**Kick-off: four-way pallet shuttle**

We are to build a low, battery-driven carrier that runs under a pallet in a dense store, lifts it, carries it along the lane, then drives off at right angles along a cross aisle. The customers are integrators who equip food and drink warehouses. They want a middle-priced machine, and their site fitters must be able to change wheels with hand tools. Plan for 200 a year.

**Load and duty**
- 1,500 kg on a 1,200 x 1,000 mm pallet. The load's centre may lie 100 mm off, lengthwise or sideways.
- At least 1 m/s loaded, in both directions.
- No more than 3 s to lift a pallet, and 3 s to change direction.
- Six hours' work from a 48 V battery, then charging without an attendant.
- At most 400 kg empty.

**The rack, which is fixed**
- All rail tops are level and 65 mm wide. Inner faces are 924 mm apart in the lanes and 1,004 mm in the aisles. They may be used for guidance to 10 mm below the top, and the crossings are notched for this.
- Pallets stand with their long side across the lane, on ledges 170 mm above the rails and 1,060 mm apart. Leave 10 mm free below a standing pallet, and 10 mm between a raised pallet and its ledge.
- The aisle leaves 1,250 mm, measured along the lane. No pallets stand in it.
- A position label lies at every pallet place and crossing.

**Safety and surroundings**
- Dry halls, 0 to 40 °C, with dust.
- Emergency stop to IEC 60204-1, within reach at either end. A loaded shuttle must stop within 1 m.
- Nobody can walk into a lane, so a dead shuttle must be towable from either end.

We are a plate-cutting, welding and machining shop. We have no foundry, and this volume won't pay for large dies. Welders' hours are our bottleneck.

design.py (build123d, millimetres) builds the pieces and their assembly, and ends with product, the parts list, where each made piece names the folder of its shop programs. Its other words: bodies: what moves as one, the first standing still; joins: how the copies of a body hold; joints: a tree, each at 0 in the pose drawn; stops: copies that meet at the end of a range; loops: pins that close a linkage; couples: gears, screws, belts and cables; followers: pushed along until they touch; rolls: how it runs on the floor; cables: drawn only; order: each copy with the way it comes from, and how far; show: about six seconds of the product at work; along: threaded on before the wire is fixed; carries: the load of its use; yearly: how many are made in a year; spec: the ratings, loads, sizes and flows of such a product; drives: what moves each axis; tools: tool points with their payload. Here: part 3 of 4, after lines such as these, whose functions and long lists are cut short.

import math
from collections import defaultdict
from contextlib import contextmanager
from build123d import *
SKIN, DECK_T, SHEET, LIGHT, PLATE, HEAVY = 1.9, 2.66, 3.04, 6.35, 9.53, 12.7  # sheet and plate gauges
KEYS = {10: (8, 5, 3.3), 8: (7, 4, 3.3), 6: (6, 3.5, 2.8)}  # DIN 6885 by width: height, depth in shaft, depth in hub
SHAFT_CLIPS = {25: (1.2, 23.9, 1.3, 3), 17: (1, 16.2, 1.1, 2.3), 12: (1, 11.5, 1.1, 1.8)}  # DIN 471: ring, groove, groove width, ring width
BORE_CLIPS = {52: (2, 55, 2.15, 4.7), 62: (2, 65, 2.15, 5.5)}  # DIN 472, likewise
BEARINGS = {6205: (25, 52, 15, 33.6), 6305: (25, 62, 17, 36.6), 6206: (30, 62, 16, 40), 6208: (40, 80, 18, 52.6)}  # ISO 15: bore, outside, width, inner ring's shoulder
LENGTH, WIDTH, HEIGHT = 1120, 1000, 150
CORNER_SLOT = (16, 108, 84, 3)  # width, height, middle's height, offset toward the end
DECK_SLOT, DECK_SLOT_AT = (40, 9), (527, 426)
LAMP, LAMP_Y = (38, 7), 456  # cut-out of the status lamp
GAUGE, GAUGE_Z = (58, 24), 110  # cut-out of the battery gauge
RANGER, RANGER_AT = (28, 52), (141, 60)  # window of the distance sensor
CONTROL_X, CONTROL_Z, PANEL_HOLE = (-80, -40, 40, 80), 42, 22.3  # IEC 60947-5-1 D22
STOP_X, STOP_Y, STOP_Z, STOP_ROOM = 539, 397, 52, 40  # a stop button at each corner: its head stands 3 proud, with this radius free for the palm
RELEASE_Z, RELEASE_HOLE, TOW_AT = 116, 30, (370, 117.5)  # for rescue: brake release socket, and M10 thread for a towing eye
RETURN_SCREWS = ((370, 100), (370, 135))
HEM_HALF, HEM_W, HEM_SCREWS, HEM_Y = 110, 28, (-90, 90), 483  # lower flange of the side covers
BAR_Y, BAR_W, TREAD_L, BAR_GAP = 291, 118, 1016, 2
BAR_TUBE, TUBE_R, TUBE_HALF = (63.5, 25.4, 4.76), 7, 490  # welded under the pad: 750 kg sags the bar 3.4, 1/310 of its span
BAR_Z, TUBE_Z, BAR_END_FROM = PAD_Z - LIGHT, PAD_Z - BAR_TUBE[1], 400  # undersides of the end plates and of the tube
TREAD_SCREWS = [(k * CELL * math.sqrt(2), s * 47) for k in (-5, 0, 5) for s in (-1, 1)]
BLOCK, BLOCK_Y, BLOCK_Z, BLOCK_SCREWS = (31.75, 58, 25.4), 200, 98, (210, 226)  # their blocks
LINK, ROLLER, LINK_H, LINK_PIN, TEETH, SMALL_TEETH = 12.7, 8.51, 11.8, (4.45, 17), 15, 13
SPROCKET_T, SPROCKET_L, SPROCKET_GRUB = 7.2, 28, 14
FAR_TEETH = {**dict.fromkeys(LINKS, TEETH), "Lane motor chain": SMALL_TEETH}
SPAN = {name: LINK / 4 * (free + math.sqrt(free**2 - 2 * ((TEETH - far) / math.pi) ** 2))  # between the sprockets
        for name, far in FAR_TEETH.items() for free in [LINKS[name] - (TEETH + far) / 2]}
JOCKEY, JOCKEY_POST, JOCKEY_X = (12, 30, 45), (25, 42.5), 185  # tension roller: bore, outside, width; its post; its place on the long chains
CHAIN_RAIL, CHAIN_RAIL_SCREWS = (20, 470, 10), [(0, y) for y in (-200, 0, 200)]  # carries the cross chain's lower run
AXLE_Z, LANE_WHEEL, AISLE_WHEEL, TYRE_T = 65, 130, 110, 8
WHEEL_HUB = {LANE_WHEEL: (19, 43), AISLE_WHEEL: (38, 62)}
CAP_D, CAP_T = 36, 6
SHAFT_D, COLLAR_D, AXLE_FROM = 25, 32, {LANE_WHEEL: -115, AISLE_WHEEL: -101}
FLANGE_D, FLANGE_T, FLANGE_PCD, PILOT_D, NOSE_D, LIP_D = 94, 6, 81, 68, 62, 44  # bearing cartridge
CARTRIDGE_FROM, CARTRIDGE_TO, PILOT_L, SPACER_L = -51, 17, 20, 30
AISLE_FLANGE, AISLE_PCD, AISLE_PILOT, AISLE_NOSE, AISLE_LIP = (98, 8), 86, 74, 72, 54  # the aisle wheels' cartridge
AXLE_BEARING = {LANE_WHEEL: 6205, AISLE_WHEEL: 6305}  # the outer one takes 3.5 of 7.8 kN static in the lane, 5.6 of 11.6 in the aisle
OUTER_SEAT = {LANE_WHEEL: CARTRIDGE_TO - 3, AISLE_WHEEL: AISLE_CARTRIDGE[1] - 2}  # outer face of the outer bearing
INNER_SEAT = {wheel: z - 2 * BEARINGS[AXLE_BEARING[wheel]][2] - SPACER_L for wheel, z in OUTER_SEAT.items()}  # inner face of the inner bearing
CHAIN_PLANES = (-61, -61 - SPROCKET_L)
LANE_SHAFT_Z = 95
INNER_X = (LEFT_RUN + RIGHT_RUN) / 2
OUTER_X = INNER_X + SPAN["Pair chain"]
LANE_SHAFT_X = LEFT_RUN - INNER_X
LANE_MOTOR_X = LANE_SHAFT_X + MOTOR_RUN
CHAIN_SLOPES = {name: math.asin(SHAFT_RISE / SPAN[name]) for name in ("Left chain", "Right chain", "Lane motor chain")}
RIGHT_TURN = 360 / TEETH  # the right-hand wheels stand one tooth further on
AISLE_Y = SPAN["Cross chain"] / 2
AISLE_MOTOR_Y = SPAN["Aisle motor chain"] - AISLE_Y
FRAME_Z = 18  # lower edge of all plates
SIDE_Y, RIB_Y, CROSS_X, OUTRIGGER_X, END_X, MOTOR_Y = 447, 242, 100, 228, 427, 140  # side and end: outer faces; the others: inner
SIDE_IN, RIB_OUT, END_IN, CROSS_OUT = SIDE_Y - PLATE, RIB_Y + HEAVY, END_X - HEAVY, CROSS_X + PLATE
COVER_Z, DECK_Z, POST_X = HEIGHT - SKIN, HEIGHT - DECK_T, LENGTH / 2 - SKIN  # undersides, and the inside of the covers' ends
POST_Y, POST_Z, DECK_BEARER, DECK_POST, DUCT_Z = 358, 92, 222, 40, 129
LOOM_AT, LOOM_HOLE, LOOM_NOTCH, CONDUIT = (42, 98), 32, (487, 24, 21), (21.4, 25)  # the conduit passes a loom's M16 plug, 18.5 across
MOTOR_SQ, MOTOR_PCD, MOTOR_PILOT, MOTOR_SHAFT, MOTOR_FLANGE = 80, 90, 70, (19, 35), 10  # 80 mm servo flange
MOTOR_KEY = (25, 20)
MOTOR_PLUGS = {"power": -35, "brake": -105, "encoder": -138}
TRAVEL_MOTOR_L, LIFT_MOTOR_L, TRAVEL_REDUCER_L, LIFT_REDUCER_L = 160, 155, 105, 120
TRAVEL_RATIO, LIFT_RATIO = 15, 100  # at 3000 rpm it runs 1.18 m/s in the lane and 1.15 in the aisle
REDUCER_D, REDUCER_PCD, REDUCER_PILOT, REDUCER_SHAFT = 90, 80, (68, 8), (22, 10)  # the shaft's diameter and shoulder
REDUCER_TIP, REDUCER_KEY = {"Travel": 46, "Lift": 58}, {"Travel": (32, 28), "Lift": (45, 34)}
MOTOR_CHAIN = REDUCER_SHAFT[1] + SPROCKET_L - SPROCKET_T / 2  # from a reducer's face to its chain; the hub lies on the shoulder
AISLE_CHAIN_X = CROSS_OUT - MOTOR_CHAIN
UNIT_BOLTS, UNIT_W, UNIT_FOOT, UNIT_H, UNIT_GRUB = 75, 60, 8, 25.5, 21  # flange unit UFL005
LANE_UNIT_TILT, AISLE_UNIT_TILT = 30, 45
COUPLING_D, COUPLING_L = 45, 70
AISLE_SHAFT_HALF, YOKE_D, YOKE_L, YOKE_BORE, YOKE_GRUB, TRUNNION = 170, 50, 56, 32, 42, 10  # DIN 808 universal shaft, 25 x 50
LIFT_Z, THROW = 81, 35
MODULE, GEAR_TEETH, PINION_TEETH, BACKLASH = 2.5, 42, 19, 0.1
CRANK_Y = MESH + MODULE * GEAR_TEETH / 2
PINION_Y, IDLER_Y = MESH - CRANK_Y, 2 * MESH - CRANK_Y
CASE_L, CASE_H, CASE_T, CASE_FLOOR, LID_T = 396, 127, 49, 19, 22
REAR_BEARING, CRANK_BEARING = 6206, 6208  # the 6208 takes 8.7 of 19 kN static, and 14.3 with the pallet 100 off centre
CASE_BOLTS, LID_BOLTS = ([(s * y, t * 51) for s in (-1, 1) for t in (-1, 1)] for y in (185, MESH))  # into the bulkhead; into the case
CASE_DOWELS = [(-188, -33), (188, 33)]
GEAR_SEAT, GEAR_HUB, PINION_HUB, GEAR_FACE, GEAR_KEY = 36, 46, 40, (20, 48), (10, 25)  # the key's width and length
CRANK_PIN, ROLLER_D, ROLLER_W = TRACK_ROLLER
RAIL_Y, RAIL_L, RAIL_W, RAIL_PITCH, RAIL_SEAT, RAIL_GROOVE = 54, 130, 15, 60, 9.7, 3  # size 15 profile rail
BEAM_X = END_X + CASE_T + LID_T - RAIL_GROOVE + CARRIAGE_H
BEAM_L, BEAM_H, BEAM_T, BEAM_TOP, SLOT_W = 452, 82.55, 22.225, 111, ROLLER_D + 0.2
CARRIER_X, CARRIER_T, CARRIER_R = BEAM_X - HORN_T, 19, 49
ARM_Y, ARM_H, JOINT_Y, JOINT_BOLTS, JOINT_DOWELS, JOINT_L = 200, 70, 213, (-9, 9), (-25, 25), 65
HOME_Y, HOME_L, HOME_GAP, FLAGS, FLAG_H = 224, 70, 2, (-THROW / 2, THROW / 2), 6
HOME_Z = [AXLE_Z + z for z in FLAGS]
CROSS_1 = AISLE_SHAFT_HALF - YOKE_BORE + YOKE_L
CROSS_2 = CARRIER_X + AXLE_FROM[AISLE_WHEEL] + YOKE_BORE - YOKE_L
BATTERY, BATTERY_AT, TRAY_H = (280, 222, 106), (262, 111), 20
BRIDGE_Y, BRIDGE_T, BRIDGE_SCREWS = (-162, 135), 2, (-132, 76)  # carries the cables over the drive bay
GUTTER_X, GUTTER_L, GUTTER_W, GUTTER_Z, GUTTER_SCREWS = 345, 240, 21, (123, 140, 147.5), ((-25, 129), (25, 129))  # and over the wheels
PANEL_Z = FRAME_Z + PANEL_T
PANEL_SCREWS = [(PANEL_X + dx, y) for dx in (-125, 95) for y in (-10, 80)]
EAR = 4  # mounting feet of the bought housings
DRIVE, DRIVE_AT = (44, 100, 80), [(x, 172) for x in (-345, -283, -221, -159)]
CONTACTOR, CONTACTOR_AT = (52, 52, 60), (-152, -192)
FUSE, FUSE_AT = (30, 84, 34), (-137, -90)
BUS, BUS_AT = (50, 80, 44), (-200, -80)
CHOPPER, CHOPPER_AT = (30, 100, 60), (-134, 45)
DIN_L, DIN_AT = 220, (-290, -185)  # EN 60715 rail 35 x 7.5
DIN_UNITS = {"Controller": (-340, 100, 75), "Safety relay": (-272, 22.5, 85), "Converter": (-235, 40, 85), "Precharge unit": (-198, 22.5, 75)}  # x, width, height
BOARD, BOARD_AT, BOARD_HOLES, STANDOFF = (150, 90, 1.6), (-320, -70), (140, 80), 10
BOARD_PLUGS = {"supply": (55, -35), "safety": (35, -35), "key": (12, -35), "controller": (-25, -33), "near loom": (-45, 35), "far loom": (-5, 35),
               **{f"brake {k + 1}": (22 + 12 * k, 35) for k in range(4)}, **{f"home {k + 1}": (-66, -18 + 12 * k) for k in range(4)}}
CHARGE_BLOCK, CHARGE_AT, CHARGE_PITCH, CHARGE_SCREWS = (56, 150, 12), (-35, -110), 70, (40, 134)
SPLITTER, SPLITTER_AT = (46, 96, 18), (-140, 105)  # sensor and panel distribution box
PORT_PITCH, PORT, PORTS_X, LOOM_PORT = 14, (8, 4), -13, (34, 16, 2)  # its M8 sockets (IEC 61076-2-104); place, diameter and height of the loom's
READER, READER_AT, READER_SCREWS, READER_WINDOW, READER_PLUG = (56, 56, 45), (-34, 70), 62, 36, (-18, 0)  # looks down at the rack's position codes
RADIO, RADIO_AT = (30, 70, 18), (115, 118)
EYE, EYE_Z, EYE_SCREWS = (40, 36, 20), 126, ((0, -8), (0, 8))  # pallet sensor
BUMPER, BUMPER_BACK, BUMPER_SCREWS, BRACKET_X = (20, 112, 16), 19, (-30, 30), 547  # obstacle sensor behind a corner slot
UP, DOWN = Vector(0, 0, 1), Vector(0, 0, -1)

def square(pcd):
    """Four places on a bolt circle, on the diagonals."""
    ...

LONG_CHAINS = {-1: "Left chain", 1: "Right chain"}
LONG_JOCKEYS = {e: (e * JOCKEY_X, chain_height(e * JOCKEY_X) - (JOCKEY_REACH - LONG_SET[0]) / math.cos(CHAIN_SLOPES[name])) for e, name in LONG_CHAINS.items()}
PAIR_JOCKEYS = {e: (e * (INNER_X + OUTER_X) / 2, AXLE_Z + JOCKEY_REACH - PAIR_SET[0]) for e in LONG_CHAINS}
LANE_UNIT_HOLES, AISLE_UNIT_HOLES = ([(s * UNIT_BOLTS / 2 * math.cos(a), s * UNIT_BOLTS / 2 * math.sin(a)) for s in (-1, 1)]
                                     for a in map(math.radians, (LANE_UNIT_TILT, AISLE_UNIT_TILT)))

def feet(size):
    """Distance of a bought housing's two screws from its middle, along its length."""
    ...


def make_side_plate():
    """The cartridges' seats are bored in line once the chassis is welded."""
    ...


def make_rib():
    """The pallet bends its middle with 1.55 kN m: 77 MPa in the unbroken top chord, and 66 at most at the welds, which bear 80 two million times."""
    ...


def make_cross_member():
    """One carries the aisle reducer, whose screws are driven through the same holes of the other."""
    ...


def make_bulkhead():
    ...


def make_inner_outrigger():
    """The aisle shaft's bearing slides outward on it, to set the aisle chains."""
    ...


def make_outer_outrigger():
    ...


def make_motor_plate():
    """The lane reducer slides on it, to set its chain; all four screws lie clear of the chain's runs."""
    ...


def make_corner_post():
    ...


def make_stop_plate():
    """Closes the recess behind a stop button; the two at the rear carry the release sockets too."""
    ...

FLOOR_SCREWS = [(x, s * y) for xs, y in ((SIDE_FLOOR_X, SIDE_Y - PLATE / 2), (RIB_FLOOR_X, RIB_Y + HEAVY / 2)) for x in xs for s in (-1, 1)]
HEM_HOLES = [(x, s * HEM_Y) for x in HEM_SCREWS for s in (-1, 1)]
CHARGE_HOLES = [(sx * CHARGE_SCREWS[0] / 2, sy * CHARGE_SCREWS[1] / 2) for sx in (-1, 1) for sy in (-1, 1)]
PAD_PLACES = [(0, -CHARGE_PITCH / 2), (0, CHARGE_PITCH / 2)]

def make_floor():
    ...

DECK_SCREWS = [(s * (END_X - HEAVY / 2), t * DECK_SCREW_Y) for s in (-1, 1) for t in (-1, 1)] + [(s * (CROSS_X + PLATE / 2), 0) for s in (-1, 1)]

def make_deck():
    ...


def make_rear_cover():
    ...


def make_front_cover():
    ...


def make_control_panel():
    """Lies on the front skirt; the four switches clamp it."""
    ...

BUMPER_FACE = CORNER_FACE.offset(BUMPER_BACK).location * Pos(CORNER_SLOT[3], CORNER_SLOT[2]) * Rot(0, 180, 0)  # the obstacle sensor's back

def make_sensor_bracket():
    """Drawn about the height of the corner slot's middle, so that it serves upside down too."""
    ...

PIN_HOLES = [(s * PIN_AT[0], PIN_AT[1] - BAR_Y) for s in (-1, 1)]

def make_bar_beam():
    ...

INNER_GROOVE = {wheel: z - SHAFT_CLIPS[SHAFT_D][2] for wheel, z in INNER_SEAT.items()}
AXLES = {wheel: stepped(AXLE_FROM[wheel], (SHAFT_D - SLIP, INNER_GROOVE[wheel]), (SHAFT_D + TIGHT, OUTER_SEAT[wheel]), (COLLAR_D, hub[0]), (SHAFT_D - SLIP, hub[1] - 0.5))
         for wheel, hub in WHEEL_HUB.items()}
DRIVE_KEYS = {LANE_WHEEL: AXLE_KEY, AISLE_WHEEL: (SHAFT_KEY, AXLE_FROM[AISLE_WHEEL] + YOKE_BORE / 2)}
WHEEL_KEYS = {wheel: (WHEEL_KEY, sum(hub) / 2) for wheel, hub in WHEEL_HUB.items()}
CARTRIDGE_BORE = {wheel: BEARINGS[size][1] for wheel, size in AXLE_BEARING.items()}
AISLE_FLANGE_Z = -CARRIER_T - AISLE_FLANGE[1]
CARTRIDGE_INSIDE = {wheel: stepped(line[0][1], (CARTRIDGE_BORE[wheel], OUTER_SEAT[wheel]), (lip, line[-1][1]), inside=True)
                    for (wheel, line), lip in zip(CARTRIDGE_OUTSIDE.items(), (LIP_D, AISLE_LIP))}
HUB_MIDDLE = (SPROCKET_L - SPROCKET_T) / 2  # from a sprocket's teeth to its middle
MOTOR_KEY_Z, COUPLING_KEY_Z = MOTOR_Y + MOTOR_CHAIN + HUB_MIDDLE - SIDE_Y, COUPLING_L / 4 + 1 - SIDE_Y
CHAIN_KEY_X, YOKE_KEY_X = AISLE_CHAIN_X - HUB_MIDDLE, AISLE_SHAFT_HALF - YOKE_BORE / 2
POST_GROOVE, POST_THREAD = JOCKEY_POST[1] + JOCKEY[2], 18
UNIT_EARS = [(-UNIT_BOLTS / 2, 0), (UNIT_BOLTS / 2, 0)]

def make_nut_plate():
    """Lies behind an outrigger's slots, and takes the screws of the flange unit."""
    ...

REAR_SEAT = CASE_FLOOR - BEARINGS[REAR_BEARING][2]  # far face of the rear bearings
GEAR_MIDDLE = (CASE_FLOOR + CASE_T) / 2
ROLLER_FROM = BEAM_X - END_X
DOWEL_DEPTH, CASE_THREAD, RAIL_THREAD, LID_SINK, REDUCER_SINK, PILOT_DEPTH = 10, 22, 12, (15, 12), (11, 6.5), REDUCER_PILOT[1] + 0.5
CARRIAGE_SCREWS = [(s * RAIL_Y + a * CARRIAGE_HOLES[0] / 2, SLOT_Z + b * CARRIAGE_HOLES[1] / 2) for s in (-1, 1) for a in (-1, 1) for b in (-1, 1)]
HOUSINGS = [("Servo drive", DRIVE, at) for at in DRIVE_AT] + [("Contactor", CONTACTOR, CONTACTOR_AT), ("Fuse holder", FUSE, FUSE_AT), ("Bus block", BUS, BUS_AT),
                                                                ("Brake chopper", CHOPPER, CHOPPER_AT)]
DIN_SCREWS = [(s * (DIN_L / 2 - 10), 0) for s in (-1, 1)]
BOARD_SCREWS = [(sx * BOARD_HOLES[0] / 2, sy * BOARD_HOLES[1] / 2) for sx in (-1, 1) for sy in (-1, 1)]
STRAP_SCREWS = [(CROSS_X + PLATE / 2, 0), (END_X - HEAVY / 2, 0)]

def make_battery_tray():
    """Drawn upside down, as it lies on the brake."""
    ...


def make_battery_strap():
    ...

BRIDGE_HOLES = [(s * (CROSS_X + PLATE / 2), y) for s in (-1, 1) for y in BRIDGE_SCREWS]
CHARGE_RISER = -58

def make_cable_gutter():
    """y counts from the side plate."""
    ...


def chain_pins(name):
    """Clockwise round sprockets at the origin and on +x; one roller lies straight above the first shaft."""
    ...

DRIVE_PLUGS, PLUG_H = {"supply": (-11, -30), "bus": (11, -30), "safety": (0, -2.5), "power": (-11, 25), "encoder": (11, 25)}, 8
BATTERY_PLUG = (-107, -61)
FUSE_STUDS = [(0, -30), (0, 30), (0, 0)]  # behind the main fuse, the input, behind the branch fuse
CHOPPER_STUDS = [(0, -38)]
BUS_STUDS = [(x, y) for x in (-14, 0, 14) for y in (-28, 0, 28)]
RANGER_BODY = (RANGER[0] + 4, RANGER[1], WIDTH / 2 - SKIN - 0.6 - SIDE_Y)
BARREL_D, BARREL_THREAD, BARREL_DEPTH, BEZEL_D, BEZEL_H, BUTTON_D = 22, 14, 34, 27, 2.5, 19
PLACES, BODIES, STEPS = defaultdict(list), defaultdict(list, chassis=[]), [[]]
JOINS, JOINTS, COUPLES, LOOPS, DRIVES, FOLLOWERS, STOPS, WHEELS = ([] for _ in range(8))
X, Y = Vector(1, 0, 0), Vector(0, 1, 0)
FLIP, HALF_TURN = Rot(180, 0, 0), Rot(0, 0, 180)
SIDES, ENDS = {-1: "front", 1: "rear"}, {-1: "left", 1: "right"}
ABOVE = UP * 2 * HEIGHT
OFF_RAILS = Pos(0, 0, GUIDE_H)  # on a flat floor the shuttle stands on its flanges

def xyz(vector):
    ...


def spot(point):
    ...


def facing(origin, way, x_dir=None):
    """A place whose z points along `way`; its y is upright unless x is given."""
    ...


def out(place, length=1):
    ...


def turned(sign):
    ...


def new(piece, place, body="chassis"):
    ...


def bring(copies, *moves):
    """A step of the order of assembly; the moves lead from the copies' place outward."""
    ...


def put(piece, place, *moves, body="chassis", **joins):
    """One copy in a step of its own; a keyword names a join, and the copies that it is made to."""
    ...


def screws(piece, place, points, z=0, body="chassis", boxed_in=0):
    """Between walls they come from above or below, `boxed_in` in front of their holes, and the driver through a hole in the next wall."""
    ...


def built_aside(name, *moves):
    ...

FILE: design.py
def joint(name, place, on="chassis", kind="hinge", axis=None, **more):
    JOINTS.append({"name": name, "type": kind, "on": on, "moves": name, "at": spot(place.position), "axis": xyz(axis or out(place)), **more})
    return name


def key(piece, shaft, diameter, middle, body, width=8):
    seat = shaft * facing((diameter / 2 - KEYS[width][1], 0, middle), X, UP)
    return put(piece, seat, out(seat, 10), body=body)


def grub(hub, bore, z, body, length=10):
    """Cup point, set with thread locker."""
    return screws(f"Grub screw M6x{length}", hub * facing((-bore / 2, 0, z), -X), [(0, 0)], length, body)


def sprocket(place, move, body, piece="Sprocket", bore=SHAFT_D, grub_length=10):
    copy = put(piece, place, move, body=body)
    grub(place, bore, SPROCKET_GRUB, body, grub_length)
    return copy


def bearing(size, place, move, fixed, turning, pressed_into=None):
    rings = bring([new(f"Bearing {size} outer ring", place, fixed), new(f"Bearing {size} inner ring", place, turning)], move)
    if pressed_into:
        JOINS.append([rings[0], pressed_into, "press"])


def chain(piece, first, second, backward=False):
    """Over two (joint, sprocket) pairs; the first drives the second, unless `backward`."""
    start, end = (place_of(copy) for _, copy in (first, second))
    along = (end.position - start.position).normalized()
    copy = put(piece, facing(start.position, along.cross(UP), along))  # runs, and is closed by a connecting link; drawn endless and still
    STEPS[-1][-1]["in_place"] = "threaded"
    follower, driver = (first, second) if backward else (second, first)
    COUPLES.append({"follows": follower[0], "drive": driver[0], "between": [follower[1], driver[1]], "belt": copy})


def tensioner(name, at, s):
    """A roller on its post, set against a chain from outside the loop."""
    place = facing((at[0], s * SIDE_IN, at[1]), Y * -s)
    seat = place * Pos(0, 0, JOCKEY_POST[1])
    with built_aside(name, out(place, 1), ABOVE):
        put("Tension post", place)
        bring([new("Tension roller hub", seat), new("Tension roller", seat, joint(name, seat))], out(place, 55))
        put("Shaft circlip 12", place * Pos(0, 0, POST_GROOVE), out(place, 10))
    screws("Flanged screw M8x25", place * FLIP, [(0, 0)], PLATE)


def place_of(copy):
    piece, number = copy.rsplit("-", 1)
    return OFF_RAILS.inverse() * PLACES[piece][int(number) - 1]


def cartridge(wall, shaft, piece, fixed, body):
    """The bearings are pressed on the shaft by their inner rings, then slid into the cartridge, between its lip and a circlip."""
    kind, long = AISLE_WHEEL if piece == "Aisle axle" else LANE_WHEEL, piece == "Lane shaft"
    size, inner, clip = AXLE_BEARING[kind], INNER_SEAT[kind], SHAFT_CLIPS[SHAFT_D][0]
    width, move = BEARINGS[size][2], out(wall, 80 if long else -150)
    stack = [(size, inner + width + SPACER_L), ("Bearing spacer", inner + width), (size, inner), ("Shaft circlip 25", inner - clip)]
    housing = put("Aisle cartridge" if kind == AISLE_WHEEL else "Cartridge", wall, body=fixed)
    with built_aside(f"bearings of {housing}", out(wall, -110)):
        put(piece, shaft, body=body)
        for part, z in [*stack[::-1], ("Shaft circlip 25", OUTER_SEAT[kind])] if long else stack:
            if part == size:
                bearing(size, wall * Pos(0, 0, z), move, fixed, body)
            else:
                put(part, shaft * Pos(0, 0, z), move, body=body)
    put(f"Bore circlip {CARTRIDGE_BORE[kind]}", wall * Pos(0, 0, inner - BORE_CLIPS[CARTRIDGE_BORE[kind]][0]), out(wall, -SIDE_Y if long else -80), body=fixed)
    key(f"Key 8x{DRIVE_KEYS[kind][0]}", shaft, SHAFT_D, DRIVE_KEYS[kind][1], body)


def wheel(kind, size, shaft, body):
    hub_to = WHEEL_HUB[size][1]
    key("Key 8x20", shaft, SHAFT_D, WHEEL_KEYS[size][1], body)
    with built_aside(body, out(shaft, hub_to + 5)):
        core = put(f"{kind} wheel", shaft, body=body)
        tread = put(f"{kind} tyre", shaft, body=body, overmould=[core])
        STEPS[-1][-1]["in_place"] = "poured"  # on the blasted and primed core
    put("Wheel cap", shaft * Pos(0, 0, hub_to), out(shaft, 20), body=body)
    screw, = screws("Countersunk screw M8x20", shaft, [(0, 0)], hub_to + CAP_T, body)
    JOINS.append([screw, next(copy for copy in BODIES[body] if "axle" in copy.lower()), "glue"])  # thread locker, as the wheel turns both ways
    return tread


def flange_unit(place, shaft, body, screw, *moves):
    """Its insert is locked on the shaft by `grub` once the shaft is in."""
    insert = facing(place.position, out(place), shaft.x_axis.direction)
    bring([new("Flange unit", place), new("Flange unit insert", insert, body)], *moves)
    screws(f"Cap screw M8x{screw}", place, UNIT_EARS, UNIT_FOOT, boxed_in=screw + 10)
    return insert


def reducer(kind, name, face, shaft, length, body):
    """Three parts of one unit, with the key on its output, which it gives."""
    parts = [new(f"{kind} reducer", face), new(f"{kind} reducer input", face, f"{name} rotor"), new(f"{kind} reducer output", shaft, body)]
    COUPLES.append({"follows": joint(f"{name} rotor", face * Pos(0, 0, -length)), "drive": body, "between": parts[1:], "unit": True,
                    "ratio": LIFT_RATIO if kind == "Lift" else TRAVEL_RATIO})
    bring(parts)
    key(f"Key 6x{REDUCER_KEY[kind][0]}", shaft, REDUCER_SHAFT[0], REDUCER_KEY[kind][1], body, 6)
    return parts[2]


def gear_on(copy, shaft, body):
    """Key, gear and rear bearing on a shaft of the lift."""
    key("Key 10x25", shaft, GEAR_SEAT, GEAR_MIDDLE, body, GEAR_KEY[0])
    gear = put("Gear", shaft, out(shaft, -50), body=body, press=[copy])
    bearing(REAR_BEARING, shaft * Pos(0, 0, REAR_SEAT), out(shaft, -25), "chassis", body)
    return gear


def motor(kind, name, flange, *moves):
    rotor = PLACES[f"{kind} reducer input"][-1]
    rotor = facing(flange.position, out(flange), rotor.x_axis.direction)
    with built_aside(f"{name} motor", *moves):
        parts = bring([new(f"{kind} motor", flange), new(f"{kind} motor rotor", rotor, f"{name} rotor")])
        key("Key 6x25", rotor, MOTOR_SHAFT[0], MOTOR_KEY[1], f"{name} rotor", 6)
    screws("Cap screw M6x20", flange * FLIP, square(MOTOR_PCD), MOTOR_FLANGE, boxed_in=25)
    MOTORS[name] = flange
    return parts


def travel_drive(name, origin, way, tooth_gap, whole):
    """Reducer with its sprocket through a plate; the motor goes with it if there is room for the `whole`. The joint is the reducer's output."""
    face, shaft = facing(origin, way), facing(origin, way, tooth_gap)
    piece, grub_length = ("Small sprocket", 6) if FAR_TEETH[f"{name.title()} motor chain"] == SMALL_TEETH else ("Motor sprocket", 10)
    fit_motor = lambda: motor("Travel", name, face * Pos(0, 0, -TRAVEL_REDUCER_L), way * -(MOTOR_SHAFT[1] + 2), ABOVE)
    with built_aside(f"{name} reducer", way * -55, ABOVE):
        reducer("Travel", name, face, shaft, TRAVEL_REDUCER_L, joint(name, face))
        small = sprocket(shaft * Pos(0, 0, MOTOR_CHAIN) * FLIP, way * 40, name, piece, REDUCER_SHAFT[0], grub_length)
        by = whole and fit_motor()
    screws("Cap screw M6x20", face, square(REDUCER_PCD), PLATE, boxed_in=25)
    DRIVES.append({"joint": name, "by": by or fit_motor(), "rated": 45, "peak": 100, "speed": 1200, "brake": True})  # the drive's current limit sets the peak
    return name, small


MOTORS = {}

# ---------------------------------------------------------------- the welded chassis: each plate plugs into the last
PLUG_IN = 2 * HEAVY
ribs = {s: new("Rib", facing((0, RIB_OUT if s > 0 else -RIB_Y, 0), -Y)) for s in SIDES}
bring([ribs[-1]])
members = {s: put("Cross member", facing((CROSS_X if s > 0 else -CROSS_OUT, 0, 0), X), Y * PLUG_IN, weld=ribs.values()) for s in ENDS}
bring([ribs[1]], Y * PLUG_IN)
put("Motor plate", facing((0, MOTOR_Y + PLATE, 0), -Y), X * -PLUG_IN, ABOVE, weld=[members[1]])
for e in ENDS:
    put("Bulkhead", turned(e) * facing((END_IN, 0, 0), X), X * PLUG_IN * e, weld=ribs.values())
side_plates = {}
for s in SIDES:
    outriggers = [put(piece, turned(s) * facing((at, 0, 0), X), Y * PLUG_IN * s, weld=[ribs[s]])
                  for piece, x in (("Inner outrigger", CROSS_X), ("Outer outrigger", OUTRIGGER_X)) for at in (x, -x - PLATE)]
    side_plates[s] = put("Side plate", facing((0, SIDE_Y if s > 0 else -SIDE_IN, 0), -Y), Y * PLUG_IN * s, weld=outriggers)
    for e in ENDS:
        put("Stop plate", turned(s) * facing((e * STOP_X - SHEET * (e > 0), 0, 0), X), DOWN * HEIGHT, weld=[side_plates[s]])
        put("Corner post", turned(s) * facing((e * POST_X - PLATE * (e > 0), 0, 0), X), X * PLUG_IN * e * s, weld=[side_plates[s]])

# ---------------------------------------------------------------- small things on the side plates
CORNERS = {(1, 1): Location(), (-1, -1): HALF_TURN, (1, -1): FLIP, (-1, 1): FLIP * HALF_TURN}
CONDUIT_L = SIDE_Y - RIB_Y + 8
for s in SIDES:
    bushes = [put("Loom bush", facing((LOOM_AT[0], s * RIB_Y, LOOM_AT[1]), Y * -s), Y * -20 * s, ABOVE, press=[ribs[s]]),
              put("Loom bush", facing((LOOM_AT[0], s * SIDE_Y, LOOM_AT[1]), Y * s), Y * 20 * s, press=[side_plates[s]])]
    put("Conduit", facing((LOOM_AT[0], s * (RIB_Y + SIDE_Y - CONDUIT_L) / 2, LOOM_AT[1]), Y * s), Y * (CONDUIT_L + 10) * s, press=bushes)
    for piece, size, (x, z), x_dir in (("Splitter", SPLITTER, SPLITTER_AT, UP * s), ("Radio", RADIO, RADIO_AT, UP), ("Distance sensor", RANGER, RANGER_AT, None)):
        place = facing((x, s * SIDE_Y, z), Y * s, x_dir)
        put(piece, place, Y * 20 * s)
        screws("Cap screw M4x10", place, [(0, -feet(size)), (0, feet(size))], EAR)
    for e in ENDS:
        place = turned(s) * Pos(e * GUTTER_X, SIDE_Y)
        put("Cable gutter", place, Y * 30 * s)
        screws("Button screw M4x10", place * facing((0, 0, 0), Y), GUTTER_SCREWS, SKIN)
        place = facing((e * DECK_SLOT_AT[0], s * SIDE_IN, EYE_Z), Y * -s)
        put("Pallet sensor", place, ABOVE)
        screws("Cap screw M4x25", place, EYE_SCREWS, EYE[2])
        corner = Pos(0, 0, CORNER_SLOT[2]) * CORNERS[e, s]
        place = corner * Pos(0, 0, -CORNER_SLOT[2]) * BUMPER_FACE
        with built_aside(f"{SIDES[s]} {ENDS[e]} obstacle sensor", Y * 30 * s):
            put("Obstacle sensor", place)
            put("Sensor bracket", corner, out(place, -20))
            screws("Button screw M4x10", place * FLIP, [(0, z) for z in BUMPER_SCREWS], SKIN)
        screws("Button screw M4x10", corner * facing((BRACKET_X, SIDE_Y, 0), Y), [(0, z) for z in BUMPER_SCREWS], SKIN)

# ---------------------------------------------------------------- the two travel drives, and the halves of the lane shaft
SPROCKETS, LANE_AXLES = {}, {}
lane_shaft = joint("lane shaft", facing((LANE_SHAFT_X, 0, LANE_SHAFT_Z), Y))
for s in (1, -1):
    origin = (LANE_SHAFT_X, s * SIDE_Y, LANE_SHAFT_Z)
    wall, shaft = facing(origin, Y * s), facing(origin, Y * s, UP)
    if s > 0:
        insert = flange_unit(facing((LANE_SHAFT_X, RIB_Y, LANE_SHAFT_Z), -Y, X.rotate(Axis.Y, -LANE_UNIT_TILT)), shaft, lane_shaft, 16, ABOVE)
    with built_aside(f"{SIDES[s]} lane shaft", out(wall, SIDE_Y + 10)):
        cartridge(wall, shaft, "Lane shaft", "chassis", lane_shaft)
        for e, plane in zip(ENDS, CHAIN_PLANES):
            SPROCKETS["shaft", e, s] = lane_shaft, sprocket(shaft * Pos(0, 0, plane) * FLIP, out(wall, -SIDE_Y), lane_shaft)
        if s < 0:
            key("Key 8x25", shaft, SHAFT_D, COUPLING_KEY_Z, lane_shaft)
    screws("Cap screw M6x16", wall, square(FLANGE_PCD), FLANGE_T)
    if s > 0:
        grub(insert, SHAFT_D, UNIT_GRUB, lane_shaft, 6)
        key("Key 8x25", shaft, SHAFT_D, MOTOR_KEY_Z, lane_shaft)
        key("Key 8x25", shaft, SHAFT_D, COUPLING_KEY_Z, lane_shaft)
        SPROCKETS["lane"] = lane_shaft, sprocket(shaft * Pos(0, 0, MOTOR_KEY_Z - HUB_MIDDLE), Y * -200, lane_shaft)
        sleeve = shaft * Pos(0, 0, -SIDE_Y)
        put("Coupling", sleeve, Y * -COUPLING_L, body=lane_shaft)
        pin = max(chain_pins("Lane motor chain"), key=lambda pin: pin.X)
        gap = Vector(pin.X - SPAN["Lane motor chain"], 0, pin.Y).rotate(Axis.Y, math.degrees(CHAIN_SLOPES["Lane motor chain"]))
        lane_drive = travel_drive("lane", (LANE_MOTOR_X, MOTOR_Y, AXLE_Z), Y, gap, True)
        aisle_drive = travel_drive("aisle", (CROSS_OUT, AISLE_MOTOR_Y, AXLE_Z), -X, DOWN, False)  # before the front half shaft stands in the driver's way
    grub(sleeve, SHAFT_D, s * COUPLING_L / 4, lane_shaft)
chain("Lane motor chain", SPROCKETS["lane"], lane_drive, backward=True)

# ---------------------------------------------------------------- lane travel: eight axles, eight chains with a tension roller each
for s in SIDES:
    for e, long_plane, pair_plane in zip(ENDS, CHAIN_PLANES, CHAIN_PLANES[::-1]):
        for which, x, key_way, planes in (("inner", INNER_X, DOWN, CHAIN_PLANES), ("outer", OUTER_X, UP, [pair_plane])):
            origin, name = (e * x, s * SIDE_Y, AXLE_Z), f"{SIDES[s]} {ENDS[e]} {which} wheel"
            wall, shaft = facing(origin, Y * s), facing(origin, Y * s, key_way.rotate(Axis.Y, RIGHT_TURN * (e > 0)))
            LANE_AXLES[joint(name, wall, axis=Y)] = shaft
            with built_aside(f"axle of the {name}", out(wall, 125)):
                cartridge(wall, shaft, "Axle", "chassis", name)
                for plane in planes:
                    SPROCKETS[which, plane] = name, sprocket(shaft * Pos(0, 0, plane) * FLIP, out(wall, -65), name)
            screws("Cap screw M6x16", wall, square(FLANGE_PCD), FLANGE_T)
        for which, places in (("long", LONG_JOCKEYS), ("pair", PAIR_JOCKEYS)):
            tensioner(f"{SIDES[s]} {ENDS[e]} {which} chain roller", places[e], s)
        chain(LONG_CHAINS[e], SPROCKETS["shaft", e, s], SPROCKETS["inner", long_plane])
        chain("Pair chain", SPROCKETS["outer", pair_plane], SPROCKETS["inner", pair_plane], backward=True)

# ---------------------------------------------------------------- aisle travel: two short shafts under the bars; the front one sets the motor chain, then the rear one the cross chain
AISLE_SHAFTS = {}

for s in SIDES:
    AISLE_SHAFTS[s] = shaft = facing((0, s * AISLE_Y, AXLE_Z), X, UP * -s)
    name, ends = joint(f"{SIDES[s]} aisle shaft", shaft), ENDS if s < 0 else [-1]
    hubs = {e: facing((e * AISLE_CHAIN_X, s * AISLE_Y, AXLE_Z), X * -e, UP * -s) for e in ends}
    units = {e: facing((e * CROSS_OUT, s * AISLE_Y, AXLE_Z), X * e, Vector(0, s * AISLE_UNIT_HOLES[1][0], AISLE_UNIT_HOLES[1][1])) for e in ENDS}
    for e in ends:
        SPROCKETS["aisle", e, s] = name, put("Sprocket", hubs[e], DOWN * HEIGHT, body=name)
    for place in units.values():
        put("Nut plate", place * Pos(0, 0, -2 * PLATE), DOWN * HEIGHT)
    with built_aside(name, X * (OUTRIGGER_X + AISLE_SHAFT_HALF + 20)):
        put("Aisle shaft", shaft, body=name)
        for e in ends:
            key("Key 8x25", shaft, SHAFT_D, e * CHAIN_KEY_X, name)
    for e, place in units.items():
        grub(flange_unit(place, shaft, name, 30, X * 65 * e, ABOVE), SHAFT_D, UNIT_GRUB, name, 6)
        key("Key 8x25", shaft, SHAFT_D, e * YOKE_KEY_X, name)
    for e in ends:
        grub(hubs[e], SHAFT_D, SPROCKET_GRUB, name)
chain("Aisle motor chain", SPROCKETS["aisle", 1, -1], aisle_drive, backward=True)
chain("Cross chain", SPROCKETS["aisle", -1, -1], SPROCKETS["aisle", -1, 1])

# ---------------------------------------------------------------- the two lifts, each with its frame and two aisle wheels
HOMES, HORNS = {}, {}
for e, end in ENDS.items():
    box, outward, frame = turned(e) * facing((END_X, 0, LIFT_Z), X), X * e, f"{end} frame"
    lift, pinion, idler, crank = (f"{end} {part}" for part in ("lift", "pinion", "idler", "crank"))
    shafts = {lift: box * Location((-CRANK_Y, 0), 180), idler: box * Location((IDLER_Y, 0), 180 / GEAR_TEETH), crank: box * Pos(CRANK_Y, 0)}
    gears = {}
    joint(lift, shafts[lift], axis=-outward, range=[-90, 90])  # below 0 the aisle wheels raise the body
    joint(idler, shafts[idler])
    joint(crank, shafts[crank], range=[-90, 90])
    joint(frame, box * Pos(0, 0, ROLLER_FROM), kind="slide", axis=UP, range=[-THROW, THROW])
    for z in HOME_Z:
        HOMES[e, z] = place = turned(e) * facing((CARRIER_X - CARRIER_T - FLAG_H - HOME_GAP, -HOME_Y, z), X)
        with built_aside(f"{end} home switch at {z}", outward * 100):
            put("Home switch", place)
            put("Lock nut M12", turned(e) * facing((END_X, -HOME_Y, z), X), outward * 70)
        put("Lock nut M12", turned(e) * facing((END_IN, -HOME_Y, z), -X), outward * -25, ABOVE)
    with built_aside(f"{end} gearbox", outward * 320):
        case = put("Gear case", box)
        face = box * Pos(PINION_Y, 0)
        with built_aside(f"{end} reducer", outward * -70):
            output = reducer("Lift", lift, face, face, LIFT_REDUCER_L, joint(pinion, face))
            gears[pinion] = put("Pinion", face, outward * 60, body=pinion, press=[output])
        screws("Cap screw M6x25", face, square(REDUCER_PCD), CASE_FLOOR - REDUCER_SINK[1])
        for y, z in CASE_DOWELS:
            put("Dowel 8x20", box * Pos(y, z, CASE_T - DOWEL_DEPTH), outward * 20, press=[case])
        with built_aside(f"{end} lid", outward * 70):  # the train is built and timed in the open; its rear bearings then slide into the case
            lid = put("Gear lid", box * Pos(0, 0, CASE_T))
            for body in (lift, crank):
                shaft = shafts[body]
                bearing(CRANK_BEARING, shaft * Pos(0, 0, CASE_T), outward * -25, "chassis", body, lid)
                with built_aside(body, outward * 85):  # pressed in while a sleeve backs the inner ring
                    disc, pin = put("Eccentric", shaft, body=body), shaft * Pos(THROW, 0)
                    put("Crank pin", pin, outward * 30, body=body, press=[disc])
                    place = pin * Pos(0, 0, ROLLER_FROM)
                    roller = joint(f"{body} roller", place, on=body)
                    bring([new("Track roller hub", place, body), new("Track roller", place, roller)], outward * 30)
                    put("Shaft circlip 17", place * Pos(0, 0, ROLLER_W), outward * 10, body=body)
                LOOPS.append({"between": [frame, roller], "type": "slot", "along": xyz(Y), "at": spot((place * Pos(0, 0, ROLLER_W / 2)).position), "axis": xyz(X)})
                gears[body] = gear_on(disc, shaft, body)
            with built_aside(idler, outward * -70):
                gears[idler] = gear_on(put("Idler shaft", shafts[idler], body=idler), shafts[idler], idler)
                bearing(REAR_BEARING, shafts[idler] * Pos(0, 0, CASE_T), outward * 25, "chassis", idler)
        screws("Cap screw M8x30", box, LID_BOLTS, CASE_T + LID_T - LID_SINK[1])
        for y, z in CASE_DOWELS:
            put("Dowel 8x20", box * Pos(y, z, -DOWEL_DEPTH), outward * -20, press=[case])
        for y in (-RAIL_Y, RAIL_Y):
            seat = box * Pos(y, 0, CASE_T + LID_T - RAIL_GROOVE)
            _, carriage = bring([new("Rail", seat), new("Carriage", seat, frame)], outward * 20)
            for s in (-1, 1):
                screws("Cap screw M4x20", seat, [(0, s * RAIL_PITCH / 2)], RAIL_SEAT)
                STEPS[-1][-1]["aside"] = {carriage: xyz(DOWN * THROW * s)}
        by = motor("Lift", lift, face * Location((0, 0, -LIFT_REDUCER_L), 90), outward * -45)
    screws("Cap screw M8x70", box, CASE_BOLTS, CASE_T + LID_T - LID_SINK[1])
    DRIVES.append({"joint": lift, "by": by, "rated": 340, "peak": 500, "speed": 80, "brake": True})  # the reducer sets the first, the drive's current limit the second
    for follower, driver, ratio in ((pinion, lift, GEAR_TEETH / PINION_TEETH), (idler, pinion, -PINION_TEETH / GEAR_TEETH), (crank, idler, -1)):
        COUPLES.append({"follows": follower, "drive": driver, "ratio": ratio, "between": [gears[follower], gears[driver]]})

    for s in SIDES:
        place = Pos(0, 0, BLOCK_Z + BLOCK[2] / 2) * CORNERS[e, s] * Pos(END_X, 0)
        put("Guide block", place, outward * 60)
        screws("Cap screw M8x45", place * facing((0, 0, 0), X), [(y, 0) for y in BLOCK_SCREWS], BLOCK[0])

    axles = {}
    for s in SIDES:
        name, shaft, key_way = f"{SIDES[s]} {end} aisle wheel", f"{SIDES[s]} aisle shaft", UP * -s
        first, second = ((e * x, s * AISLE_Y, AXLE_Z) for x in (CROSS_1, CROSS_2))
        inner, tube, bar, outer = (f"{SIDES[s]} {end} {part}" for part in ("inner cross", "tube", "sliding bar", "outer cross"))
        yokes = facing(first, outward, key_way), facing(second, -outward, key_way)
        joint(inner, yokes[0], on=shaft, axis=Y, range=[-25, 25])
        joint(tube, yokes[0], on=inner, axis=UP, range=[-25, 25])
        joint(bar, yokes[0] * Pos(0, 0, (CROSS_2 - CROSS_1) / 2), on=tube, kind="slide", range=[0, 10])
        joint(outer, yokes[1], on=bar, axis=UP, range=[-25, 25])
        LOOPS += [{"between": [outer, name], "at": spot(Vector(second) + Y * y), "axis": xyz(Y)} for y in (-14, 14)]
        bring([new("Yoke", yokes[0], shaft), new("Cross", yokes[0], inner), new("Sliding tube", facing(first, -outward, Y), tube),
               new("Sliding bar", facing(second, outward, Y), bar), new("Cross", yokes[1], outer), new("Yoke", yokes[1], name)], outward * 450)
        grub(yokes[0], SHAFT_D, -YOKE_GRUB, shaft)
        axles[name] = facing((e * CARRIER_X, s * AISLE_Y, AXLE_Z), outward, key_way), yokes[1]
    beam = facing((e * BEAM_X, 0, AXLE_Z), outward)
    with built_aside(frame, outward * 200):
        put("Lift beam", beam, body=frame)
        for s, (name, (shaft, _)) in zip(SIDES, axles.items()):
            with built_aside(f"carrier of the {name}", outward * -90):
                carrier, wall = facing((e * (CARRIER_X - CARRIER_T), 0, AXLE_Z), outward) * turned(e * s), facing(shaft.position, outward)
                plate = put("Wheel carrier", carrier, body=frame)
                for z in JOINT_DOWELS:
                    put("Dowel 10x65", beam * Pos(e * s * JOINT_Y, z, BEAM_T - JOINT_L), outward * 30, body=frame, press=[plate])
                if s != e:
                    screws("Cap screw M6x12", carrier * FLIP, [(HOME_Y, z) for z in FLAGS], body=frame)
                with built_aside(f"axle of the {name}", outward * -110):
                    cartridge(wall, shaft, "Aisle axle", frame, joint(name, wall, on=frame, axis=X))
                screws("Cap screw M6x25", wall * FLIP, square(AISLE_PCD), -AISLE_FLANGE_Z, frame)
                wheel("Aisle", AISLE_WHEEL, shaft, name)
                HORNS[e, s] = put("Right horn" if e == s else "Left horn", beam, outward * 80, body=frame)
            screws("Cap screw M8x65", beam, [(e * s * JOINT_Y, z) for z in JOINT_BOLTS], BEAM_T, frame)
    screws("Cap screw M5x30", beam, CARRIAGE_SCREWS, BEAM_T, frame)
    for name, (_, yoke) in axles.items():
        grub(yoke, SHAFT_D, -YOKE_GRUB, name)

# ---------------------------------------------------------------- the floor with the electrics, raised from below
UNDERSIDE, ON_PANEL = Pos(0, 0, FRAME_Z - SHEET) * FLIP, Pos(0, 0, PANEL_Z)
BOARD_PLACE = Pos(*BOARD_AT, PANEL_Z + STANDOFF)


def from_below(piece, points, at=(0, 0)):
    screws(piece, UNDERSIDE, [(at[0] + x, -at[1] - y) for x, y in points])


with built_aside("floor", DOWN * HEIGHT):
    floor = put("Floor", Pos(0, 0, FRAME_Z - SHEET))
    put("Battery tray", Pos(*BATTERY_AT, FRAME_Z) * FLIP, ABOVE, weld=[floor])
    with built_aside("charging contacts", ABOVE):
        block = Pos(*CHARGE_AT, FRAME_Z)
        put("Charge block", block)
        bring([new("Charge pad", block * Pos(at)) for at in PAD_PLACES], DOWN * 20)
        bring([new("Terminal washer", block * Pos(*at, CHARGE_BLOCK[2])) for at in PAD_PLACES], UP * 10)
        screws("Cap screw M6x12", block, PAD_PLACES, CHARGE_BLOCK[2] + 2)
    from_below("Button screw M5x16", CHARGE_HOLES, CHARGE_AT)
    put("Chain rail", Pos(-AISLE_CHAIN_X, 0, FRAME_Z), ABOVE)
    from_below("Button screw M5x12", CHAIN_RAIL_SCREWS, (-AISLE_CHAIN_X, 0))
    put("Code reader", Pos(*READER_AT, FRAME_Z), ABOVE)
    from_below("Button screw M4x10", square(READER_SCREWS), READER_AT)
    with built_aside("electrics", ABOVE):
        put("Electrics plate", Pos(0, 0, FRAME_Z))
        for piece, size, at in HOUSINGS:
            put(piece, ON_PANEL * Pos(at), ABOVE)
            screws("Cap screw M4x10", ON_PANEL * Pos(at), [(0, -feet(size)), (0, feet(size))], EAR)
        din_rail = put("DIN rail", ON_PANEL * Pos(DIN_AT), ABOVE)
        screws("Button screw M4x6", ON_PANEL * Pos(DIN_AT), DIN_SCREWS, 1)
        for piece, (x, _, _) in DIN_UNITS.items():
            put(piece, ON_PANEL * Pos(x, DIN_AT[1]), ABOVE, snap=[din_rail])
        screws("Standoff M3x10", ON_PANEL * Pos(BOARD_AT), BOARD_SCREWS)
        put("Interface board", BOARD_PLACE, ABOVE)
        screws("Cap screw M3x6", BOARD_PLACE, BOARD_SCREWS, BOARD[2])
    from_below("Button screw M5x12", PANEL_SCREWS)
from_below("Button screw M5x12", FLOOR_SCREWS)
put("Battery", Pos(*BATTERY_AT, FRAME_Z + SKIN), ABOVE)
with built_aside("strap", ABOVE):
    strap = put("Battery strap", Pos(0, BATTERY_AT[1], DUCT_Z))
    for e in ENDS:
        put("Foam pad", Pos(BATTERY_AT[0] + e * (BATTERY[0] / 2 - 20), BATTERY_AT[1], DUCT_Z), DOWN * 10, glue=[strap])
screws("Button screw M5x12", Pos(0, BATTERY_AT[1], DUCT_Z), STRAP_SCREWS, SHEET)
put("Cable bridge", Pos(0, 0, DUCT_Z), ABOVE)
screws("Button screw M4x10", Pos(0, 0, DUCT_Z), BRIDGE_HOLES, BRIDGE_T)

# ---------------------------------------------------------------- lane wheels, bars and covers
for name, shaft in LANE_AXLES.items():
    WHEELS.append([name, wheel("Lane", LANE_WHEEL, shaft, name)])
TREADS = {}
for s, side in SIDES.items():
    place = turned(s) * Pos(0, BAR_Y, BAR_Z)
    bar = joint(f"{side} bar", place, kind="slide", range=[0, THROW])
    with built_aside(bar, ABOVE):
        pad = put("Bar pad", place * Pos(0, 0, LIGHT), body=bar)
        tube = put("Bar beam", place * Pos(0, 0, LIGHT - BAR_TUBE[1] / 2), DOWN * HEIGHT, body=bar, weld=[pad])
        ends = [put("Bar end", place * turn, DOWN * HEIGHT, body=bar, weld=[pad, tube]) for turn in (Location(), Location((0, 0, LIGHT), (0, 180, 0)))]
    bring([new("Guide pin", place * Pos(at), bar) for at in PIN_HOLES], DOWN * HEIGHT)
    screws("Button screw M8x20", place, PIN_HOLES, LIGHT, bar)
    TREADS[s] = put("Tread strip", place * Pos(0, 0, 2 * LIGHT), ABOVE, body=bar)
    screws("Countersunk screw M4x8", place, TREAD_SCREWS, 2 * LIGHT + SHEET, bar)
    FOLLOWERS.append({"joint": bar, "between": [ends[0], HORNS[s, s]], "toward": -1})  # a horn at each end carries the bar, and the drives run in step
    STOPS.append({"joint": bar, "at": 0, "between": [ends[0], ribs[s]]})  # its tube lies on the four outriggers too


def panel_switch(name, place, panel, head=True):
    bring([new(part, place) for part in [name] + [f"{name} head"] * head], out(place, 45))
    put("Panel nut", place * Pos(0, 0, -panel) * FLIP, out(place, -35), DOWN * 50)


for s, side in SIDES.items():
    for e in ENDS:
        if s > 0:
            panel_switch("Release socket", facing((e * STOP_X, STOP_Y, RELEASE_Z), X * e), SHEET, head=False)
        panel_switch("Stop button", facing((e * STOP_X, s * STOP_Y, STOP_Z), X * e), SHEET)
    place = turned(s)
    with built_aside(f"{side} cover", ABOVE):
        cover = put(f"{side.title()} cover", place)
        put("Facet", place, Y * 50 * s, glue=[cover])
        put("Status lamp", place * Pos(0, LAMP_Y, HEIGHT), UP * 15, snap=[cover])
        for x in HEM_SCREWS:
            put("Clinch nut M5", place * Pos(x, HEM_Y, FRAME_Z + SKIN), UP * 10, press=[cover])
        if s < 0:
            put("Battery gauge", facing((0, -WIDTH / 2, GAUGE_Z), -Y), Y * -30, snap=[cover])
            put("Control panel", facing((0, -WIDTH / 2, 0), -Y), Y * -30)
            for name, x in zip(("Reset button", "Start button", "Mode selector", "Key switch"), CONTROL_X):
                panel_switch(name, facing((x, -WIDTH / 2 - SKIN, CONTROL_Z), -Y), 2 * SKIN)
    for e in ENDS:
        face = facing((e * LENGTH / 2, 0, 0), X * e)
        screws("Button screw M5x12", face, [(e * s * y, z) for y, z in RETURN_SCREWS])
from_below("Button screw M5x12", HEM_HOLES)
put("Deck", Location(), ABOVE)
screws("Deck screw M4x10", Pos(0, 0, HEIGHT), DECK_SCREWS)


# ================================================================ cables
# Rails:
#   48 V, 60 A (75 while speeding up; travel and lift never run together): battery (BMS, thermistor) > 60 A fuse > contactor > bus block, 16 mm2,
#     > four servo drives (30 A, 80 A peak each), 6 mm2. The precharge unit fills their links through 22 ohm before the contactor closes.
#     The chopper on the bus block takes what a full or parted battery can't: 1.3 kJ and 1.9 kW at a loaded stop.
#   48 V, 10 A charge: two pads > the battery's charge port, which its BMS keeps dead off the charger.
#   24 V, 5 A: 5 A branch fuse > converter > interface board (5 A fuse) > controller, safety relay, drives' logic, brakes, sensors, lamps and radios.
#     The key switch closes the converter's remote input through loom and board; key off, the rail is dead, the contactor open and the brakes shut.
#   24 V, 1 A from outside, for rescue: a release socket at each end > rear splitter and loom > diodes on the board > the two travel brakes.
# Loads:
#   Each motor and its encoder: a servo drive of its own, by a power and an encoder cable; drives and BMS hang on one CAN lead from the controller.
#     The two lift drives follow one position, and both stop if they part by 2 degrees.
#   Each brake (24 V, 0.5 A): a MOSFET output of the interface board, fed through the safety relay, by a brake cable.
#   Four home switches: inputs of the interface board, each by its own lead. Travel waits until both frames show the same position.
#   Code reader: RS-485 with 24 V from the controller. It reads a code at each pallet place and crossing to 1 mm; only there do the wheels change.
#   Pallet, obstacle and distance sensors, lamp, gauge and panel switches: that side's splitter, and its loom to the interface board.
#   Four stop buttons (2 NC each): in series through splitters, looms and board to the safety relay (stop category 1, IEC 60204-1).
#     One lead runs from it to all four drives, with quick stop, both channels of safe torque off, and the logic's 24 V, so the encoders count on.
#     The drives brake at once, from 1.18 m/s loaded in 1.2 s and 0.7 m; after 1.5 s it opens safe torque off, contactor and brakes.
#   Two radios: Ethernet with 24 V from the controller.
# Each drive's supply pair and motor cores are single cores, drawn as one cable; the plugs, and the ties on bridge and gutters, aren't drawn
CABLES = []
LOW, HIGH = DUCT_Z + BRIDGE_T + 4, DECK_Z - 4.5  # the two layers between bridge and deck
RED, BLUE, POWER, SIGNAL, YELLOW, DARK = (f"{colour} rubber" for colour in ("red", "blue", "orange", "green", "yellow", "black"))


def cable(d, finish, start, *legs):
    """Straight legs with round bends; a leg is a point, or the coordinates that change."""
    points = [Vector(start)]
    for leg in legs:
        points.append(Vector(*(leg.get(k, v) for k, v in zip("xyz", points[-1]))) if isinstance(leg, dict) else Vector(leg))
    ways = [(b - a).normalized() for a, b in zip(points, points[1:])]
    through = [(points[0], ways[0])]
    for corner, before, after in zip(points[1:], ways, ways[1:]):
        reach = 3.05 * d * math.tan(math.radians(before.get_angle(after)) / 2)
        through += [(corner - before * reach, before), (corner + after * reach, after)]
    through.append((points[-1], ways[-1]))
    CABLES.append({"d": d, "finish": finish, "through": [["chassis", spot(point), xyz(way)] for point, way in through]})


def over(d, finish, start, end, z, *via):
    """Up from one terminal, level through the points `via`, and down to the other."""
    cable(d, finish, start, dict(z=z), *[(x, y, z) for x, y in via], (end.X, end.Y, z), end)


def on_panel(at, offset, height):
    return Vector(at[0] + offset[0], at[1] + offset[1], PANEL_Z + height)


def din_terminal(name, side, dx=0):
    x, _, height = DIN_UNITS[name]
    return on_panel((x, DIN_AT[1]), (dx, side * 37), height - 14)


def motor_plug(name, plug):
    """The lift motors' plugs stand sideways, and their cables leave upward."""
    point = MOTORS[name] * Pos(0, MOTOR_SQ / 2 + (5 if "lift" in name else 10), MOTOR_PLUGS[plug])
    return point.position + UP * 10 * ("lift" in name)


board = {name: on_panel(BOARD_AT, at, STANDOFF + BOARD[2]) for name, at in BOARD_PLUGS.items()}
drives = [{name: on_panel(at, plug, DRIVE[2] + PLUG_H) for name, plug in DRIVE_PLUGS.items()} for at in DRIVE_AT]
fuse = [on_panel(FUSE_AT, at, FUSE[2] + 4) for at in FUSE_STUDS]
bus = [on_panel(BUS_AT, at, BUS[2] + 4) for at in BUS_STUDS]
contactor = [on_panel(CONTACTOR_AT, (x, 0), CONTACTOR[2]) for x in (-14, 14)]
pack = Vector(BATTERY_AT[0] + BATTERY_PLUG[0], BATTERY_AT[1] + BATTERY_PLUG[1], LOW)

# 48 V
cable(8, RED, pack + (-20, -7), dict(x=fuse[1].X), dict(y=fuse[1].Y), fuse[1])
cable(8, BLUE, pack + (-20, 7), dict(x=bus[8].X), dict(y=bus[8].Y), bus[8])
over(8, RED, fuse[0], contactor[1], 112)
over(8, RED, contactor[0], bus[6], 112)
over(3, RED, contactor[1] + (0, -4), din_terminal("Precharge unit", -1, 5), 104)
over(3, RED, contactor[0] + (0, 4), din_terminal("Precharge unit", 1, 5), 104)
over(6, DARK, bus[7], on_panel(CHOPPER_AT, CHOPPER_STUDS[0], CHOPPER[2] + 4), 118)
for drive, stud in zip(drives, (0, 1, 2, 5)):
    over(7, DARK, bus[stud], drive["supply"], LOW + 0.5)
for (_, y), finish, dx in zip(PAD_PLACES, (RED, BLUE), (8, -8)):
    cable(5, finish, (CHARGE_AT[0], CHARGE_AT[1] + y, FRAME_Z + CHARGE_BLOCK[2] + 8), dict(z=52), dict(x=CHARGE_RISER, z=75), dict(z=LOW),
          dict(x=pack.X + dx), dict(y=pack.Y - 17))

# motors
for k, (name, drive) in enumerate(zip(("left lift", "aisle", "right lift", "lane"), drives)):
    lanes = {"aisle": [(-60, 70), (0, -40), (120, -135)], "right lift": [(-60, 105), (60, -45)], "lane": [(-130, 115), (10, 105)]}.get(name, [])
    over(7, POWER, drive["power"], motor_plug(name, "power"), HIGH, *lanes)
    over(5, SIGNAL, drive["encoder"], motor_plug(name, "encoder"), HIGH, *[(x + 8, y + 8) for x, y in lanes])
    over(4, DARK, board[f"brake {k + 1}"], motor_plug(name, "brake"), LOW + 3, *[(-150, -28 - 5 * k), (-70, -28 - 5 * k)] * (k > 0))
over(4, SIGNAL, din_terminal("Controller", 1, -30), drives[0]["bus"] + (-4, 0), LOW)
for a, b in zip(drives, drives[1:]):
    over(4, SIGNAL, a["bus"] + (4, 8), b["bus"] + (-4, 8), DUCT_Z - 3)
    over(4, YELLOW, a["safety"] + (4, 0), b["safety"] + (-4, 0), DUCT_Z - 3)
over(4, YELLOW, din_terminal("Safety relay", 1, -6), drives[0]["safety"] + (-4, 0), LOW, (-372, -20), (-372, 130))
last = drives[-1]["bus"] + (4, 8)
cable(4, SIGNAL, pack + (-20, 14), dict(x=last.X), dict(y=last.Y), last)

# 24 V
over(4, RED, fuse[2], din_terminal("Converter", -1), 125)
over(4, BLUE, bus[3], din_terminal("Converter", 1, 10), 112)
over(5, DARK, din_terminal("Converter", 1, -10), board["supply"], 115)
over(3, DARK, din_terminal("Converter", 1), board["key"], 122)
over(5, DARK, din_terminal("Safety relay", 1), board["safety"], 115)
over(6, DARK, din_terminal("Controller", 1), board["controller"], 108)
over(4, DARK, din_terminal("Safety relay", -1), on_panel(CONTACTOR_AT, (0, -18), CONTACTOR[2] - PLUG_H), 118)
over(3, DARK, din_terminal("Controller", -1, 40), din_terminal("Precharge unit", -1, -5), 132)
over(5, SIGNAL, Vector(*READER_AT, FRAME_Z + READER[2] + PLUG_H) + READER_PLUG, din_terminal("Controller", 1, 12), LOW, (-90, READER_AT[1]), (-160, 36), (-300, -100))
for k, ((e, z), place) in enumerate(HOMES.items()):
    plug, riser, level = board[f"home {k + 1}"], e * (379 if z == HOME_Z[0] else 384), HIGH - 4 * (k % 2)
    via = [(340, -215), (150, -215), (115, -156), (plug.X, -156)] if e > 0 else [(riser, 170)]
    cable(3.5, DARK, (place * Pos(0, 0, -HOME_L)).position, dict(x=riser), dict(z=level), *[dict(x=x, y=y) for x, y in via], (plug.X, plug.Y, level), plug)

# the sides: through the conduits, then along the gutters
WALL_Y, GUTTER_LAYER = SIDE_Y + SPLITTER[2], GUTTER_Z[1] + 2


def from_port(d, finish, s, column, row, *legs, stand=12):
    """A lead that leaves a socket of the splitter on that side."""
    x, z = SPLITTER_AT[0] + PORTS_X + column * PORT_PITCH, SPLITTER_AT[1] + row * PORT_PITCH
    cable(d, finish, (x, s * (WALL_Y + PORT[1]), z), dict(y=s * (WALL_Y + PORT[1] + stand)), *legs)


for s in SIDES:
    plug = board["near loom" if s < 0 else "far loom"]
    cable(6, DARK, plug, dict(z=LOW), dict(x=-150, y=-60 if s < 0 else 28), dict(x=LOOM_AT[0] - 5), dict(y=s * 212), dict(z=LOOM_AT[1]),
          dict(y=s * 488), dict(x=-30, z=76), dict(x=SPLITTER_AT[0] + LOOM_PORT[0], z=SPLITTER_AT[1]), dict(y=s * (WALL_Y + LOOM_PORT[2])))
    cable(5, SIGNAL, din_terminal("Controller", 1, 30 + 8 * s), dict(z=LOW), dict(x=-150, y=-148 if s < 0 else -90), dict(x=LOOM_AT[0] + 5), dict(y=s * 212),
          dict(z=LOOM_AT[1]), dict(y=s * 483), dict(x=RADIO_AT[0], z=RADIO_AT[1]), dict(y=s * WALL_Y))
    for e in ENDS:
        ports = [(0, 1), (0, 0), (-1, 1), (-1, 0)] if e < 0 else [(1, 1), (2, 1), (1, 0), (2, 0)]
        side = (BUMPER_FACE * Pos(BUMPER[0] / 2, BUMPER[1] / 2 - 5, BUMPER[2] / 2)).position
        to_plate = lambda dx, z: [dict(x=e * (LOOM_NOTCH[0] + dx)), dict(y=s * STOP_Y), dict(z=z), dict(x=e * (STOP_X - BARREL_DEPTH))]
        leads = {0: (YELLOW, to_plate(-6, STOP_Z)), **({1: (BLUE, to_plate(0, RELEASE_Z))} if s > 0 else {}),
                 2: (DARK, [dict(x=e * (LOOM_NOTCH[0] + 7)), dict(y=s * (SIDE_IN - EYE[2] / 2)), dict(x=e * (DECK_SLOT_AT[0] - EYE[0] / 2))]),
                 3: (DARK, [dict(x=e * 475), (e * (side.X - 12), s * (side.Y + 12), side.Z), (e * side.X, s * side.Y, side.Z)])}
        for lane, (finish, legs) in leads.items():
            over_radio = [(0, s * (464 + 4 * lane), GUTTER_Z[1] - 1)] * (e > 0)
            from_port(3.5, finish, s, *ports[lane], *over_radio, (e * (GUTTER_X - GUTTER_L / 2 - 5), s * (SIDE_Y + 4 + 4 * lane), GUTTER_LAYER), *legs, stand=17 - 4 * e)
    from_port(3, DARK, s, -2, 1, dict(x=-110, z=132), (-20, s * 468, 132), dict(x=10, y=s * LAMP_Y), dict(z=HEIGHT - 5), stand=17)
    from_port(3.5, DARK, s, 2, -1, dict(x=-60, z=70), dict(x=90, y=s * 477), dict(x=RANGER_AT[0] - RANGER_BODY[0] / 2))
from_port(3, DARK, -1, -2, 0, dict(x=-120, z=GAUGE_Z + 7), dict(x=-GAUGE[0] / 2), stand=25)
for k, x in enumerate(CONTROL_X):
    from_port(3, DARK, -1, 1 - k, -1, dict(z=70), dict(y=-456, z=CONTROL_Z + 3 - 3.2 * k), dict(x=x), dict(y=BARREL_DEPTH - SKIN - WIDTH / 2))


if __name__ == "__main__":
    assembly = Compound(children=[
        *[place * piece for piece in [make_side_plate()] for place in PLACES["Side plate"]],  # Side plate
        *[place * piece for piece in [make_rib()] for place in PLACES["Rib"]],  # Rib
        *[place * piece for piece in [make_cross_member()] for place in PLACES["Cross member"]],  # Cross member
        *[place * piece for piece in [make_bulkhead()] for place in PLACES["Bulkhead"]],  # Bulkhead
        *[place * piece for piece in [make_inner_outrigger()] for place in PLACES["Inner outrigger"]],  # Inner outrigger
        *[place * piece for piece in [make_outer_outrigger()] for place in PLACES["Outer outrigger"]],  # Outer outrigger
        *[place * piece for piece in [make_motor_plate()] for place in PLACES["Motor plate"]],  # Motor plate
        *[place * piece for piece in [make_corner_post()] for place in PLACES["Corner post"]],  # Corner post
        *[place * piece for piece in [make_stop_plate()] for place in PLACES["Stop plate"]],  # Stop plate
        *[place * piece for piece in [make_floor()] for place in PLACES["Floor"]],  # Floor
        *[place * piece for piece in [make_battery_tray()] for place in PLACES["Battery tray"]],  # Battery tray
        *[place * piece for piece in [make_battery_strap()] for place in PLACES["Battery strap"]],  # Battery strap
        *[place * piece for piece in [make_sensor_bracket()] for place in PLACES["Sensor bracket"]],  # Sensor bracket
        *[place * piece for piece in [make_cable_gutter()] for place in PLACES["Cable gutter"]],  # Cable gutter
        *[place * piece for piece in [make_nut_plate()] for place in PLACES["Nut plate"]],  # Nut plate
        *[place * piece for piece in [make_deck()] for place in PLACES["Deck"]],  # Deck
        *[place * piece for piece in [make_front_cover()] for place in PLACES["Front cover"]],  # Front cover
        *[place * piece for piece in [make_rear_cover()] for place in PLACES["Rear cover"]],  # Rear cover
        *[place * piece for piece in [make_control_panel()] for place in PLACES["Control panel"]],  # Control panel
        *[place * piece for piece in [make_bar_beam()] for place in PLACES["Bar beam"]],  # Bar beam
